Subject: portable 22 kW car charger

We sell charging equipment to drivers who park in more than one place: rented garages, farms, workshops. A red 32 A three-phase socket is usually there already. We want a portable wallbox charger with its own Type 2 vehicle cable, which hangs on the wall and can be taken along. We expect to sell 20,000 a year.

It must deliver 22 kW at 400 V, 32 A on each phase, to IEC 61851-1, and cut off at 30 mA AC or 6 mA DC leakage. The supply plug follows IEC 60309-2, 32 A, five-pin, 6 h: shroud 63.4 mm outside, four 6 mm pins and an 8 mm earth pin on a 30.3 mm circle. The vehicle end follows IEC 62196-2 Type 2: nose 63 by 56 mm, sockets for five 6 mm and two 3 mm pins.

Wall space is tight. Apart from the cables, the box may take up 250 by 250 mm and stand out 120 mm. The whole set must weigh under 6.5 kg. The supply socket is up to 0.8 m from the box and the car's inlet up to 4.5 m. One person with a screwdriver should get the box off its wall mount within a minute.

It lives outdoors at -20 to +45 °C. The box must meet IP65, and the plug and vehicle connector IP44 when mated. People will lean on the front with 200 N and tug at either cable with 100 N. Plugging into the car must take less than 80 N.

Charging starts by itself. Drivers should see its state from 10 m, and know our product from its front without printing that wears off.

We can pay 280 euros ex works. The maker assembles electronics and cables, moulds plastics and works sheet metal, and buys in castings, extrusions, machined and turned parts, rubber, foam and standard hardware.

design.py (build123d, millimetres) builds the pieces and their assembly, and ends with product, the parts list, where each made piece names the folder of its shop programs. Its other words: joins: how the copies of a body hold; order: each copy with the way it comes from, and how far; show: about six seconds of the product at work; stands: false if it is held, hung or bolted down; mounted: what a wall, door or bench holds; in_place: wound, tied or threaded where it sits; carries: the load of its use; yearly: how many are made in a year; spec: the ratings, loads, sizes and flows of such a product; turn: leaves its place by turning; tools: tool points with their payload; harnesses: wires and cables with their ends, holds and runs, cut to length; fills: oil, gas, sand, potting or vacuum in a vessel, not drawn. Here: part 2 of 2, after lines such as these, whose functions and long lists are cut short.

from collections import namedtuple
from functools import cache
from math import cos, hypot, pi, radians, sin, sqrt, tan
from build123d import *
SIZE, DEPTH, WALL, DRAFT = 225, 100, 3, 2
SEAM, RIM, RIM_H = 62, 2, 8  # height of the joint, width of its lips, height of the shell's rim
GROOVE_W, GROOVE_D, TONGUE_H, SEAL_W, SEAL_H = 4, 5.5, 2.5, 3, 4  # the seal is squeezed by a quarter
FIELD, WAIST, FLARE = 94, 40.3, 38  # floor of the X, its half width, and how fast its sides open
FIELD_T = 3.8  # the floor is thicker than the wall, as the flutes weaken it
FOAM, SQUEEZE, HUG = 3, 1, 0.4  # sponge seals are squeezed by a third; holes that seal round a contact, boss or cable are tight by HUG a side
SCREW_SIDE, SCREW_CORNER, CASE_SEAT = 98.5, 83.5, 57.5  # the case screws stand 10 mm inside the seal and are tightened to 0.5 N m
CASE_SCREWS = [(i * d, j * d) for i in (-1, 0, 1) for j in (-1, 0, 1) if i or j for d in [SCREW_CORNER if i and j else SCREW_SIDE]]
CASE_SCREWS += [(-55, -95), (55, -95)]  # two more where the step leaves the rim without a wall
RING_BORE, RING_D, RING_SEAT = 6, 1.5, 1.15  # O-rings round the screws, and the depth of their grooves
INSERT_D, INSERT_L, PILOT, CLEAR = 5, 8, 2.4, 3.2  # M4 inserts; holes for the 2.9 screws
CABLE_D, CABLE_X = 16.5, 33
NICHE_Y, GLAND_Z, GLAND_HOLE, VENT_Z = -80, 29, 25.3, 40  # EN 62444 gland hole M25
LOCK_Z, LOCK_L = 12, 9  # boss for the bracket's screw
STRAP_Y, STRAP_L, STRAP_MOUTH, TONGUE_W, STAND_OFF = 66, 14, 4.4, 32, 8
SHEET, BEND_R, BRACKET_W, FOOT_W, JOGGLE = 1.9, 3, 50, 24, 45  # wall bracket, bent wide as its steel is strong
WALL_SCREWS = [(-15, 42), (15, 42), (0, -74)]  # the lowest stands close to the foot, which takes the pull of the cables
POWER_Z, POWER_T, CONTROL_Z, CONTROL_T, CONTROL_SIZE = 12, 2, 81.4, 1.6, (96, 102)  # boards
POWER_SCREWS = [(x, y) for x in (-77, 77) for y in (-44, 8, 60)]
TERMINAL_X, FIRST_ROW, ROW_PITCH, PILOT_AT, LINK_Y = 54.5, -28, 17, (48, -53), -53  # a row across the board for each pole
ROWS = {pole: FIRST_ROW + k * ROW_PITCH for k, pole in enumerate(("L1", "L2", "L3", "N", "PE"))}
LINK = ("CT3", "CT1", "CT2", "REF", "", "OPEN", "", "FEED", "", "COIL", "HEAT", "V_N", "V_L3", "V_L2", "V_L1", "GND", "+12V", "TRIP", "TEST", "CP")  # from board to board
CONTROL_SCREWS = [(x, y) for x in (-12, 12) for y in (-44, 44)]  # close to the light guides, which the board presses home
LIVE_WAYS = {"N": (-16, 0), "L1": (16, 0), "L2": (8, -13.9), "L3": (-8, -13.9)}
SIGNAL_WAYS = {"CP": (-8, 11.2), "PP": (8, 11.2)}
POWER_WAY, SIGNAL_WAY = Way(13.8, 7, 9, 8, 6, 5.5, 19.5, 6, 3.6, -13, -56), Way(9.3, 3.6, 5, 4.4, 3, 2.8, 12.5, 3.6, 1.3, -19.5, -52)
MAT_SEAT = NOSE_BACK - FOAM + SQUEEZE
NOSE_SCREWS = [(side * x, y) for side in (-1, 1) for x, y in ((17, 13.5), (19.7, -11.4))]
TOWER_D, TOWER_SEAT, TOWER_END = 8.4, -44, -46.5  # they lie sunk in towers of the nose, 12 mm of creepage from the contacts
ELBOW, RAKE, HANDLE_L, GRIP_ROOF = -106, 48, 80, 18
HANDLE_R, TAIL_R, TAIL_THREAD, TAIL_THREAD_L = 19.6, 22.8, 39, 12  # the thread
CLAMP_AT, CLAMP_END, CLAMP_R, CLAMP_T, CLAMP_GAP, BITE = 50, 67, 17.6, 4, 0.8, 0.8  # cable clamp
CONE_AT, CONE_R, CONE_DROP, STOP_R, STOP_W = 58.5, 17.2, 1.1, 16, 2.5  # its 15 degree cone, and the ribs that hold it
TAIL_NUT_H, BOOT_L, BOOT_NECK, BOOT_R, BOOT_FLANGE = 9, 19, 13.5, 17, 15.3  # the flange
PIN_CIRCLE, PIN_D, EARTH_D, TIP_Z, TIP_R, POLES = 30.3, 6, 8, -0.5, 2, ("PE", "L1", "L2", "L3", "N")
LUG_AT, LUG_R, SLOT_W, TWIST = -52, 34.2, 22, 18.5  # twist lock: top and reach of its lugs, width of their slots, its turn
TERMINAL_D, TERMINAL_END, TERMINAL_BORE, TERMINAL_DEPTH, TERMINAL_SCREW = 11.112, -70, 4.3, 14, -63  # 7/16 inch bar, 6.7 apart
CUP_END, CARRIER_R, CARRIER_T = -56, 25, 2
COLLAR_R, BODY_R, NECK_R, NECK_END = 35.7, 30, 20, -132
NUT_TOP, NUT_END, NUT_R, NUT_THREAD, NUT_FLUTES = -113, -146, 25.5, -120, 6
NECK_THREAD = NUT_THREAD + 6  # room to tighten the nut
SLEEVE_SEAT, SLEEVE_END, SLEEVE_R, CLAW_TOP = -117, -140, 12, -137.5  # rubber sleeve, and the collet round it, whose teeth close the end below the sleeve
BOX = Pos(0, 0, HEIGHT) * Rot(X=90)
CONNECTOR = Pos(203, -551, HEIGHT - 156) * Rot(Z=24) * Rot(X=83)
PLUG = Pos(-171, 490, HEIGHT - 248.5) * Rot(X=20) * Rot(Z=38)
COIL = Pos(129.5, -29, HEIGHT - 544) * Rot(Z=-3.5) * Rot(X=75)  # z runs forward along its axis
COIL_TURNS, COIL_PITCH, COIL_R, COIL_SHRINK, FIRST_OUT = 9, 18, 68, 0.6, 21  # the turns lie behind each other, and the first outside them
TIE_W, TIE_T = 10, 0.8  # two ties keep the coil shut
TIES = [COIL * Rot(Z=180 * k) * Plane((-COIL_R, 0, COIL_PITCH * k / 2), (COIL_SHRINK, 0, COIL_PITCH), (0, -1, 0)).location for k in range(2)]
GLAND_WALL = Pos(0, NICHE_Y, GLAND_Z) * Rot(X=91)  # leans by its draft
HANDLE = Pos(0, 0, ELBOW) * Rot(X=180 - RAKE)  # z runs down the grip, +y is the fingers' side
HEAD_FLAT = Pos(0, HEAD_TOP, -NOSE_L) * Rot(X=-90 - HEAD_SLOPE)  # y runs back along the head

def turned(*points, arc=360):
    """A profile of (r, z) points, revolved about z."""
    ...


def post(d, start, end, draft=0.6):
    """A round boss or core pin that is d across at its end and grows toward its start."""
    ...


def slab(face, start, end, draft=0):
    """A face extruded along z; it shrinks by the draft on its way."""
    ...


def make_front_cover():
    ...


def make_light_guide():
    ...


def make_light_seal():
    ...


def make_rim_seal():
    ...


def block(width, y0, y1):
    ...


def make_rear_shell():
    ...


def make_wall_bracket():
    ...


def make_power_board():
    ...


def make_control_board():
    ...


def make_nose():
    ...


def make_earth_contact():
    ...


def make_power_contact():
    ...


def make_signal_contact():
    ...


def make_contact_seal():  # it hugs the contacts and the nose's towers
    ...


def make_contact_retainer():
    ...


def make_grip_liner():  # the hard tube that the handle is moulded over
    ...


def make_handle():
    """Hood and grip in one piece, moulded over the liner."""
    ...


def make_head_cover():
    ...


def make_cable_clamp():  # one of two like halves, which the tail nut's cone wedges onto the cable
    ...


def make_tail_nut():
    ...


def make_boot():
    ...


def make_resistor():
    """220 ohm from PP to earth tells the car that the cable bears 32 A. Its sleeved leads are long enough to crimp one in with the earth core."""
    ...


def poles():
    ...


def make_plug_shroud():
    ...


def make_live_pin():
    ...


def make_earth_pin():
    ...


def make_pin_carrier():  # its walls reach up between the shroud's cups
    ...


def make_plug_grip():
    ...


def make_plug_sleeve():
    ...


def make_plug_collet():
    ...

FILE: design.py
def make_plug_nut():
    floor = NUT_END + WALL
    with BuildPart() as nut:
        add(turned((NUT_R - 2.2, NUT_TOP), (NUT_R, NUT_TOP), (NUT_R - 0.3, NUT_TOP - 9), (NUT_R - 1.2, NUT_TOP - 9.5), (NECK_R + 2.4, NUT_END), (CABLE_D / 2 + 1, NUT_END), (CABLE_D / 2 + 1, floor),
                   (SLEEVE_R - 0.8, floor), (SLEEVE_R + 2.8, SLEEVE_END + 3), (SLEEVE_R + 4, SLEEVE_END + 3), (SLEEVE_R + 4.3, floor), (NECK_R - 2, floor), (NECK_R - 0.3, floor + 2),
                   (NECK_R, NECK_END - 2), (NECK_R, NUT_THREAD), (NUT_R - 2.4, NUT_THREAD + 1)))
        fillet(nut.edges().group_by(Axis.Z)[0].sort_by(SortBy.RADIUS)[-1], 4.5)
        with PolarLocations(NUT_R + 1, NUT_FLUTES, 15):
            add(post(7.5, NUT_END, NUT_TOP - 10, 1), mode=Mode.SUBTRACT)
    return nut.part


# ---------------------------------------------------------------- bought parts
def make_screw(d, length, head_d, head_h, pointed=True):
    tip = [(0.1 * d, -length), (d / 2, 0.8 * d - length)] if pointed else [(0.39 * d, -length), (d / 2, 0.12 * d - length)]
    with BuildPart() as screw:
        add(turned((0, -length), *tip, (d / 2, 0), (head_d / 2, 0), (head_d / 2, 0.5 * head_h), (0.32 * head_d, head_h), (0, head_h)))
        with Locations((0, 0, head_h)), PolarLocations(0, 2, angular_range=180):
            Box(0.55 * head_d, 0.2 * d, head_h, mode=Mode.SUBTRACT)
    return screw.part


def make_insert():
    return turned((2, 0), (INSERT_D / 2, 0), (INSERT_D / 2, -INSERT_L), (2, -INSERT_L))


def make_o_ring():
    with BuildPart() as ring:
        Torus((RING_BORE + RING_D) / 2, RING_D / 2)
    return ring.part


def make_vent():  # it lets the box breathe as it warms and cools
    return post(12, 0, -0.4, 0)


TIED = [(0, FIRST_OUT), *[(k * COIL_PITCH, 0) for k in range(COIL_TURNS)]]  # where the turns pass a tie


def make_coil_tie():  # hook-and-loop tape: its eye stays on the vehicle cable, and its tail is wound round the coil
    eye, first, *_, last = TIED
    with BuildPart() as tie:
        with BuildSketch():
            add(block(2 * TIE_T, 0, FIRST_OUT))
            for grow, mode in ((TIE_T, Mode.ADD), (0, Mode.SUBTRACT)):
                SlotArc(Edge.make_line(first, last), CABLE_D + 2 * grow, mode=mode)
                with Locations(eye):
                    Circle(CABLE_D / 2 + grow, mode=mode)
        extrude(amount=TIE_W / 2, both=True)
    return tie.part


def hexagon(flats, start, end):
    with BuildSketch() as face:
        RegularPolygon(flats / 2, 6, major_radius=False, rotation=30)
    return slab(face.sketch, start, end)


def make_gland_body():  # M25 x 1.5
    with BuildPart() as body:
        add([hexagon(30, 1, 7.2), turned((0, -9), (11.8, -9), (12.5, -8.3), (12.5, 1.5), (12.9, 1.5), (12.9, 19.8), (0, 19.8))])
        add([post(17.8, -9, 7.2, 0), post(21.6, 7.2, 19.8, 0)], mode=Mode.SUBTRACT)
    return body.part


def make_gland_seal():
    with BuildPart() as seal:
        add(turned((CABLE_D / 2, 7.2), (10.75, 7.2), (10.75, 21), (9.1, 27.9), (CABLE_D / 2, 27.9)))
        add(turned((12.6, 0), (15, 0), (15, 1), (12.6, 1)))
    return seal.part


def make_gland_nut():
    with BuildPart() as nut:
        add([hexagon(30, 8.2, 19.2), turned((0, 19.2), (14.4, 19.2), (14.4, 22), (12.8, 27), (9.7, 30), (0, 30))])
        add(turned((0, 8), (12.95, 8), (12.95, 20.1), (10.8, 21.1), (9.2, 27.9), (9.2, 30), (0, 30)), mode=Mode.SUBTRACT)
    return nut.part


def make_gland_locknut():
    with BuildPart() as nut:
        add(hexagon(32, -WALL - 6, -WALL))
        add(post(25.1, -10, 0, 0), mode=Mode.SUBTRACT)
    return nut.part


GLANDS = [BOX * GLAND_WALL * Pos(x, 0) for x in (-CABLE_X, CABLE_X)]
LOCK = BOX * GLAND_WALL * Pos(0, LOCK_Z - GLAND_Z, LOCK_L)
PINS = [PLUG * place for place in poles()]
GRIP = CONNECTOR * HANDLE
FLIP = Rot(X=180)

if __name__ == "__main__":
    guide, light_seal, insert, o_ring, clamp = make_light_guide(), make_light_seal(), make_insert(), make_o_ring(), make_cable_clamp()
    gland_body, gland_seal, gland_nut, locknut = make_gland_body(), make_gland_seal(), make_gland_nut(), make_gland_locknut()
    power_contact, signal_contact, live_pin = make_power_contact(), make_signal_contact(), make_live_pin()
    case_screw, lock_screw, terminal_screw = (make_screw(4, length, 8, 3.1, False) for length in (12, 10, 8))
    board_screw, long_screw = (make_screw(2.9, length, 5.5, 2.4) for length in (9.5, 13))
    wall_screw, coil_tie = make_screw(4.8, 38, 9.1, 4), make_coil_tie()
    assembly = Compound(children=[
        BOX * make_rear_shell(),  # Rear shell-1
        BOX * make_front_cover(),  # Front cover-1
        BOX * Pos(0, 0, SEAM - GROOVE_D) * make_rim_seal(),  # Rim seal-1
        *[BOX * Rot(Z=turn) * guide for turn in (0, 180)],  # Light guide
        *[BOX * Rot(Z=turn) * Pos(0, 0, FIELD - FIELD_T - FOAM + SQUEEZE / 2) * light_seal for turn in (0, 180)],  # Light seal
        BOX * Pos(0, 0, POWER_Z) * make_power_board(),  # Power board-1
        BOX * Pos(0, 0, CONTROL_Z) * make_control_board(),  # Control board-1
        *[BOX * Pos(x, y, POWER_Z + POWER_T) * board_screw for x, y in POWER_SCREWS],  # Board screw
        *[BOX * Pos(x, y, CONTROL_Z) * FLIP * board_screw for x, y in CONTROL_SCREWS],  # Board screw
        *[BOX * Pos(x, y, SEAM) * FLIP * insert for x, y in CASE_SCREWS],  # Insert
        LOCK * insert,  # Insert-11
        *[BOX * Pos(x, y, SEAM - RING_SEAT / 2) * o_ring for x, y in CASE_SCREWS],  # O-ring
        *[BOX * Pos(x, y, CASE_SEAT) * FLIP * case_screw for x, y in CASE_SCREWS],  # Case screw
        LOCK * Pos(0, 0, SHEET + 0.05) * lock_screw,  # Lock screw-1
        BOX * GLAND_WALL * Pos(0, VENT_Z - GLAND_Z, -WALL) * make_vent(),  # Vent-1
        *[place * gland_body for place in GLANDS],  # Gland body
        *[place * gland_seal for place in GLANDS],  # Gland seal
        *[place * gland_nut for place in GLANDS],  # Gland nut
        *[place * locknut for place in GLANDS],  # Gland locknut
        BOX * make_wall_bracket(),  # Wall bracket-1
        *[BOX * Pos(x, y, SHEET - STAND_OFF) * wall_screw for x, y in WALL_SCREWS],  # Wall screw
        CONNECTOR * make_handle(),  # Handle-1
        GRIP * make_grip_liner(),  # Grip liner-1
        CONNECTOR * HEAD_FLAT * make_head_cover(),  # Head cover-1
        CONNECTOR * make_nose(),  # Nose-1
        CONNECTOR * make_earth_contact(),  # Earth contact-1
        *[CONNECTOR * Pos(x, y) * power_contact for x, y in LIVE_WAYS.values()],  # Power contact
        *[CONNECTOR * Pos(x, y) * signal_contact for x, y in SIGNAL_WAYS.values()],  # Signal contact
        CONNECTOR * Pos(0, 0, MAT_SEAT - SQUEEZE / 2) * make_contact_seal(),  # Contact seal-1
        CONNECTOR * make_contact_retainer(),  # Contact retainer-1
        CONNECTOR * Plane((0, 0, 0), (*SIGNAL_WAYS["PP"], 0), (0, 0, 1)).location * make_resistor(),  # Coding resistor-1
        *[CONNECTOR * Pos(x, y, TOWER_SEAT) * long_screw for x, y in NOSE_SCREWS],  # Nose screw
        *[GRIP * Rot(Z=turn) * clamp for turn in (0, 180)],  # Cable clamp
        GRIP * make_tail_nut(),  # Tail nut-1
        GRIP * make_boot(),  # Boot-1
        *[place * coil_tie for place in TIES],  # Coil tie
        PLUG * make_plug_shroud(),  # Plug shroud-1
        PINS[0] * make_earth_pin(),  # Earth pin-1
        *[place * live_pin for place in PINS[1:]],  # Live pin
        *[place * Pos(8.5, 0, TERMINAL_SCREW) * Rot(Y=90) * terminal_screw for place in PINS],  # Terminal screw
        PLUG * make_pin_carrier(),  # Pin carrier-1
        PLUG * Pos(0, 0, TERMINAL_END - CARRIER_T) * FLIP * long_screw,  # Plug screw-1
        PLUG * make_plug_grip(),  # Plug grip-1
        PLUG * make_plug_sleeve(),  # Plug sleeve-1
        PLUG * make_plug_collet(),  # Plug collet-1
        PLUG * make_plug_nut(),  # Plug nut-1
    ])


def made(material, finish, *names):
    return {name: {"folder": name.lower().replace(" ", "_"), "material": material, "finish": finish} for name in names}


def copies(name, count, first=1):
    return [f"{name}-{k}" for k in range(first, first + count)]


def at(place, x=0, y=0, z=0):
    return list((place * Pos(x, y, z)).position)


def way(place, x=0, y=0, z=1):
    return list((place * Pos(x, y, z)).position - place.position)


def put(names, place=None, side=1, travel=60):
    """A step of assembly, along the z of a place."""
    return {"put": names, "from": way(place, z=side), "travel": travel} if place else {"put": names}


def thread(male, d, pitch, start, end):
    return {"threads": [{"male": male, "d": d, "pitch": pitch, "from": [0, 0, start], "to": [0, 0, end]}]}


GLAND = {"bought": "nylon gland M25 x 1.5 for a 16.5 mm cable, IP68", "material": "pa6", "finish": "black plastic"}
BLACK, CHARCOAL, RED = "#2c2a2b plastic", "#3a3a3c plastic", "#c01824 plastic"
pieces = {
    **made("PC-ABS V0", BLACK, "Front cover", "Rear shell"),
    **made("PC", "opal white", "Light guide"),
    **made("silicone", "red rubber", "Rim seal"),
    **made("foam", "black rubber", "Light seal", "Contact seal"),  # soft closed-cell silicone sponge
    **made("galvanised steel S350GD", "zinc steel", "Wall bracket"),
    **made("FR4", "green", "Power board", "Control board"),
    **made("PC-ABS V0", CHARCOAL, "Handle", "Head cover"),
    **made("PC V0", CHARCOAL, "Grip liner"),
    **made("PA6-GF30 V0", CHARCOAL, "Nose", "Contact retainer", "Cable clamp", "Tail nut", "Pin carrier"),
    **made("copper CuCr1Zr", "silver", "Earth contact", "Power contact"),
    **made("phosphor bronze", "silver", "Signal contact"),
    **made("rubber EPDM", "black rubber", "Boot", "Plug sleeve"),
    **made("PA6 V0", RED, "Plug shroud", "Plug grip"),
    **made("PA6", "#b4bcc0 plastic", "Plug nut", "Plug collet"),
    **made("brass C360", "brass", "Live pin", "Earth pin"),
    "Gland body": {**GLAND, "grams": 10, **thread(True, 25, 1.5, 1, -9)},
    "Gland seal": {**GLAND, "material": "rubber", "finish": "black rubber", "grams": 3},
    "Gland nut": {**GLAND, "grams": 6, **thread(False, 25.8, 1.5, 8.2, 20)},
    "Gland locknut": {**GLAND, "bought": "locknut M25 x 1.5, nylon", "grams": 3, **thread(False, 25, 1.5, -WALL, -WALL - 6)},
    "Coding resistor": {"bought": "resistor 220 ohm 0.5 W, leaded", "finish": "blue paint", "material": "copper", "grams": 0.3},
    "Coil tie": {"bought": "hook-and-loop cable tie 10 x 450", "material": "fabric", "finish": "black rubber", "grams": 2},
    "Insert": {"bought": "INSERT M4x8"},
    "O-ring": {"bought": "ORING 6x1.5"},
    "Vent": {"bought": "self-adhesive membrane vent 12 mm, IP67", "material": "PET", "finish": "white plastic", "grams": 0.05},
    "Case screw": {"bought": "ISO7045 M4x12", "finish": "stainless steel"},
    "Lock screw": {"bought": "ISO7045 M4x10", "finish": "stainless steel"},
    "Terminal screw": {"bought": "ISO7045 M4x8"},
    "Board screw": {"bought": "TAPPING 2.9x9.5"},
    "Plug screw": {"bought": "TAPPING 2.9x13"},
    "Nose screw": {"bought": "TAPPING 2.9x13", "finish": "stainless steel"},
    "Wall screw": {"bought": "TAPPING 4.8x38", "finish": "stainless steel"},
}
pieces["Gland body"]["threads"] += thread(True, 25.8, 1.5, 19.8, 7.2)["threads"]
pieces["Grip liner"] |= thread(False, TAIL_THREAD, 1.5, HANDLE_L, HANDLE_L - TAIL_THREAD_L)
pieces["Tail nut"] |= thread(True, TAIL_THREAD, 1.5, HANDLE_L - TAIL_THREAD_L + 1, HANDLE_L)
pieces["Plug grip"] |= thread(True, 2 * NECK_R, 2, NECK_END, NECK_THREAD)
pieces["Plug nut"] |= thread(False, 2 * NECK_R, 2, NUT_THREAD, NECK_END - 2)

# Wiring. The supply lead is 1 m long and swings back to its plug; the vehicle cable is 5 m long, most of it in a coil
CORES = {"PE": "green-yellow", "N": "blue", "L1": "brown", "L2": "black", "L3": "grey"}
AMPS, PILOT_AMPS = 32, 0.012
POWER_CONTACTS = ["Earth contact-1", *copies("Power contact", 4)]
CRIMPED = {"by": "crimp contact 1", "fitted_in_place": True}  # once the core is through retainer and seal
JACKET_BOX, JACKET_GRIP, JACKET_PLUG = -10, CLAMP_AT - 29, SLEEVE_SEAT + 8  # where the jackets end
TAILS = {"L1": (100, 84, 29), "L2": (110, 84, 35), "L3": (130, 85, 23), "N": (145, 84, 41), "PE": (185, 86, 48)}  # in the box: length, x and z of each core; earth has most to spare
SUPPLY_WAY = [(-33, -28, 411), (-33, -20, 351), (-32, 12, 291), (-31, 80, 233), (-36, 190, 178), (-58, 330, 126), (-90, 442, 99), (-122, 504, 92), (-147, 531, 103), (-164, 544, 130), (-170, 542, 156)]
LAST_LOOP = [(174, -188, 72), (150, -203, 91), (124, -225, 113), (106, -250, 141), (98, -285, 180), (103, -324, 222), (115, -357, 255), (128, -385, 280)]


def half_turn(k):
    """The vehicle cable's run from its k-th pass through a tie to the next; the second leads in from the outer turn."""
    (z0, out0), (z1, out1) = TIED[k // 2], TIED[(k + 1) // 2]
    z0, z1 = z0 + COIL_PITCH * (k % 2) / 2, z1 + COIL_PITCH * (1 - k % 2) / 2
    r0, r1 = (COIL_R + out - COIL_SHRINK * z / COIL_PITCH for z, out in ((z0, out0), (z1, out1)))
    points = [at(COIL * Rot(Z=180 * k + a), -r0 - (r1 - r0) * a / 180, 0, z0 + (z1 - z0) * a / 180) for a in range(20, 180, 20)]
    return [f"tie {k}", round(pi * (r0 + r1) / 2) + {0: 6, 1: -7}.get(k, 8), *points, f"tie {k + 1}"]


def along(place, z, **words):
    return {**words, "at": at(place, z=z), "along": way(place)}


def on(copy, place, z, **words):
    return {"on": copy, **words, "at": at(place, z=z), "out": way(place, z=-1)}


def five_cores(suffix, far):
    """From the terminals through the jacket to the far end's poles."""
    wires, cores = [], []
    for k, (pole, colour) in enumerate(CORES.items(), 1):
        net, amps = (pole, 0) if pole == "PE" else (pole + suffix, AMPS)  # neutral carries it only when the car draws on one phase
        wires += [[net, a, b, f"6 mm2 XLPE {colour}", amps] for a, b in ((f"{pole} terminal.1", f"box.{k}"), (f"{far}.{k}", f"{pole}.1"))]
        cores.append([net, str(k), str(k), colour, amps])
    return wires, cores


def terminals(side, first, after):
    return {f"{pole} terminal": {"board": "Power board-1", "ref": f"J{k}", "out": [side, 0, 0], "after": after} for k, pole in enumerate(ROWS, first)}


def tails(side):
    """Each core is led round the board's corner and up the wall to its terminal."""
    return [["box", length, *[at(BOX, side * x, y, z) for x, y in ((55, -55), (out, -44), (out, ROWS[pole] - 12))], f"{pole} terminal"] for pole, (length, out, z) in TAILS.items()]


supply_wires, supply_cores = five_cores("", "plug")
supply_lead = {
    "name": "Supply lead", "after": "Plug screw-1",
    "ends": {**terminals(-1, 1, "@plug"), "box": along(GLANDS[0], JACKET_BOX, by="strip"), "plug": along(PLUG, JACKET_PLUG, by="strip"),
             **{pole: on(copy, place, TERMINAL_END, by="ferrule") for pole, copy, place in zip(POLES, ["Earth pin-1", *copies("Live pin", 4)], PINS)}},
    "holds": {"gland": along(GLANDS[0], 20, by="Gland seal-1"), "sleeve": along(PLUG, NECK_END, by="Plug sleeve-1")},
    "runs": [*tails(-1), ["box", 30, "gland"], ["gland", 840, *SUPPLY_WAY, "sleeve", JACKET_PLUG - NECK_END, "plug"],
             ["plug", 46, "PE"], *[["plug", 40, pole] for pole in POLES[1:]]],  # earth is the last to come taut
    "wires": supply_wires,
    "cables": [{"kind": "5x6 XLPE charging cable", "d": CABLE_D, "from": "box", "to": "plug", "cores": supply_cores}],
}
vehicle_wires, vehicle_cores = five_cores("_CAR", "grip")
vehicle_cable = {
    "name": "Vehicle cable", "after": "Contact seal-1",
    "ends": {**terminals(1, 6, "@connector"), "pilot": {"board": "Power board-1", "ref": "J11", "fitted_in_place": True, "after": "@connector"},
             "box": along(GLANDS[1], JACKET_BOX, by="strip"), "grip": along(GRIP, JACKET_GRIP, by="strip"),
             **{pole: on("Contact retainer-1", CONNECTOR * Pos(*LIVE_WAYS.get(pole, (0, 0))), POWER_WAY.end, drawn=copy, after=copy, **CRIMPED) for pole, copy in zip(CORES, POWER_CONTACTS)},
             "CP": on("Signal contact-1", CONNECTOR * Pos(*SIGNAL_WAYS["CP"]), SIGNAL_WAY.end, by="solder", after="Signal contact-1")},
    "holds": {"gland": along(GLANDS[1], 20, by="Gland seal-2"), "boot": along(GRIP, HANDLE_L + TAIL_NUT_H + BOOT_L / 2, by="Boot-1"),
              "clamp": along(GRIP, CONE_AT + CLAMP_T / 2, by="Cable clamp-1"),
              **{f"tie {k}": along(TIES[k % 2] * Pos(TIED[k // 2]), 0, by=tie, after=tie) for k, tie in enumerate(copies("Coil tie", 2) * len(TIED))}},
    "runs": [*tails(1), ["box", 30, "gland"], ["pilot", 75, at(BOX, PILOT_AT[0], PILOT_AT[1], 45), at(BOX, 38, -47, 45), at(BOX, CABLE_X, -55, 33), "box"],
             ["gland", 446, "tie 0"], *[half_turn(k) for k in range(2 * COIL_TURNS + 1)], [f"tie {2 * COIL_TURNS + 1}", 385, *LAST_LOOP, "boot"],
             ["boot", 38, "clamp", 39.5, "grip"], *[["grip", length, pole] for pole, length in zip((*CORES, "CP"), (84, 72, 72, 71, 71, 82))]],
    "wires": vehicle_wires + [["CP", a, b, "0.5 mm2 white", PILOT_AMPS] for a, b in (("pilot.1", "box.6"), ("grip.6", "CP.1"))],
    "cables": [{"kind": "5x6 + 1x0.5 XLPE charging cable", "d": CABLE_D, "from": "box", "to": "grip", "cores": [*vehicle_cores, ["CP", "6", "6", "white 0.5 mm2", PILOT_AMPS]]}],
}
link = {  # long enough to lay the cover down beside the shell; its sleeve parts it from the mains
    "name": "Link", "after": "Power board-1",
    "ends": {"power": {"board": "Power board-1", "ref": "J12"}, "control": {"board": "Control board-1", "ref": "J1"}},
    "runs": [{"via": ["power", 200, at(BOX, -10, -50, 50), at(BOX, -35, -15, 55), at(BOX, -10, 20, 55), at(BOX, 12, -5, 52), "control"], "cover": "sleeve"}],
    "wires": [[net, f"power.{k}", f"control.{k}", "AWG24 " + {"+12V": "red", "GND": "black"}.get(net, "white"), 0.85 if net in ("+12V", "GND", "FEED", "COIL") else 0.02]
              for k, net in enumerate(LINK, 1) if net],
}

product = {
    "name": "Portable wall charger 22 kW with Type 2 cable",
    "yearly": 20000,
    "pieces": pieces,
    "joins": [*[[insert, "Front cover-1", "press"] for insert in copies("Insert", len(CASE_SCREWS))], ["Insert-11", "Rear shell-1", "press"],  # knurled and heat-set
              ["Handle-1", "Grip liner-1", "overmould"], ["Head cover-1", "Handle-1", "weld"], ["Vent-1", "Rear shell-1", "glue"],
              ["Boot-1", "Tail nut-1", "snap"], ["Plug shroud-1", "Plug grip-1", "snap"],
              ["Coding resistor-1", "Signal contact-2", "solder"], ["Coding resistor-1", "Earth contact-1", "crimp"]],
    "fills": [{"in": "Handle-1", "of": "polyurethane potting", "litres": 0.145}],  # poured with the nose level, it fills grip and head to 3 mm under the head cover and seals crimps and screw towers
    "order": [  # the vehicle cable is first threaded through boot, nut and handle, and its cores through retainer and seal
        {"group": "insert", "steps": [
            put(["Contact retainer-1"]), put(["Contact seal-1"], CONNECTOR), put(POWER_CONTACTS + copies("Signal contact", 2), CONNECTOR),
            put(["Coding resistor-1"], CONNECTOR, -1), put(["Nose-1"], CONNECTOR)]},
        {"group": "tail", "steps": [put(["Tail nut-1"]), put(["Boot-1"], GRIP)]},
        {"group": "connector", "steps": [
            put(["Grip liner-1"]), put(["Handle-1"], GRIP, -1), put(["@insert"], CONNECTOR), put(copies("Nose screw", 4), CONNECTOR),
            put(copies("Cable clamp", 2), GRIP), put(["@tail"], GRIP), put(["Head cover-1"], CONNECTOR * HEAD_FLAT)]},
        {"group": "plug", "steps": [
            put(["Plug shroud-1"]), put(["Earth pin-1", *copies("Live pin", 4)], PLUG, -1, 80), put(["Pin carrier-1"], PLUG, -1), put(["Plug screw-1"], PLUG, -1),
            *[put([screw], place * Rot(Y=90)) for screw, place in zip(copies("Terminal screw", 5), PINS)],
            {**put(["Plug grip-1"], PLUG, -1), "turn": {"at": at(PLUG), "axis": way(PLUG), "angle": -TWIST}},
            *[put([f"Plug {name}-1"], PLUG, -1) for name in ("sleeve", "collet", "nut")]]},
        {"group": "cover", "steps": [
            put(["Front cover-1"]), put(copies("Insert", len(CASE_SCREWS)), BOX, -1), put(copies("Light seal", 2), BOX, -1), put(copies("Light guide", 2), BOX, -1),
            put(["Control board-1"], BOX, -1), put(copies("Board screw", 4, 7), BOX, -1)]},
        put(["Rear shell-1"]), put(["Insert-11"], LOCK), put(["Vent-1"], LOCK, -1, 20),
        *[put([f"Gland {name}-{k}" for name in ("body", "seal", "nut")], place) for k, place in enumerate(GLANDS, 1)],
        {"put": copies("Gland locknut", 2), "path": [way(GLANDS[0], z=-10), way(BOX, z=SEAM)]},
        put(["Power board-1"], BOX), put(copies("Board screw", 6), BOX), put(["@plug"], PLUG), put(["@connector"], CONNECTOR),
        put(["Rim seal-1"], BOX), put(copies("O-ring", len(CASE_SCREWS)), BOX), put(["@cover"], BOX), put(copies("Case screw", len(CASE_SCREWS)), BOX, -1, 80),
        {"put": copies("Coil tie", 2), "in_place": "wound"},
        {"group": "bracket", "steps": [put(["Wall bracket-1"]), put(copies("Wall screw", 3), BOX)]},
        {"put": ["@bracket"], "path": [way(BOX, 0, -STRAP_L - 6, 0), way(BOX, z=-40)]}, put(["Lock screw-1"], LOCK),  # on site, the box is lowered onto the bracket
    ],
    "harnesses": [supply_lead, vehicle_cable, link],
    "show": [{"light": False, "seconds": 1}, {"light": True, "seconds": 2}, {"light": False, "seconds": 1}, {"light": True, "seconds": 2}],
    "carries": [{"on": ["Gland body-2"], "newtons": 130}],  # the vehicle cable's weight, and a tug at it
    "stands": False,
    "mounted": ["Wall bracket-1", *copies("Wall screw", 3)],
    "spec": {"volts": 400, "amps": AMPS, "hz": 50, "cooling": "natural air",
             "watts_lost": 16,  # relay contacts 4.5, cores 3, terminals and bars 3, lanes 1, held coils 1.5, supply and controller 3
             "ka": 3,  # behind the socket's own 32 A breaker, which clears a short circuit
             "ip": 65,  # of the box; plug and connector are IP44 when mated
             "grams": 2300,  # without the cables, which add 3.4 kg
             "loads": [{"on": "Front cover-1", "newtons": 200, "way": way(BOX, z=-1), "at": at(BOX, z=FIELD)}],  # a hand leaning on it
             "swap": {"pull": [0, 0, 1], "grip": "Rear shell-1", "release": "screw", "live": False, "tools": True},
             "mates": [["Plug shroud-1", "CEE 32 5 plug"], ["Nose-1", "type 2 female"], *[["Rear shell-1", "gland hole M25", at(place), way(place)] for place in GLANDS]]},
}
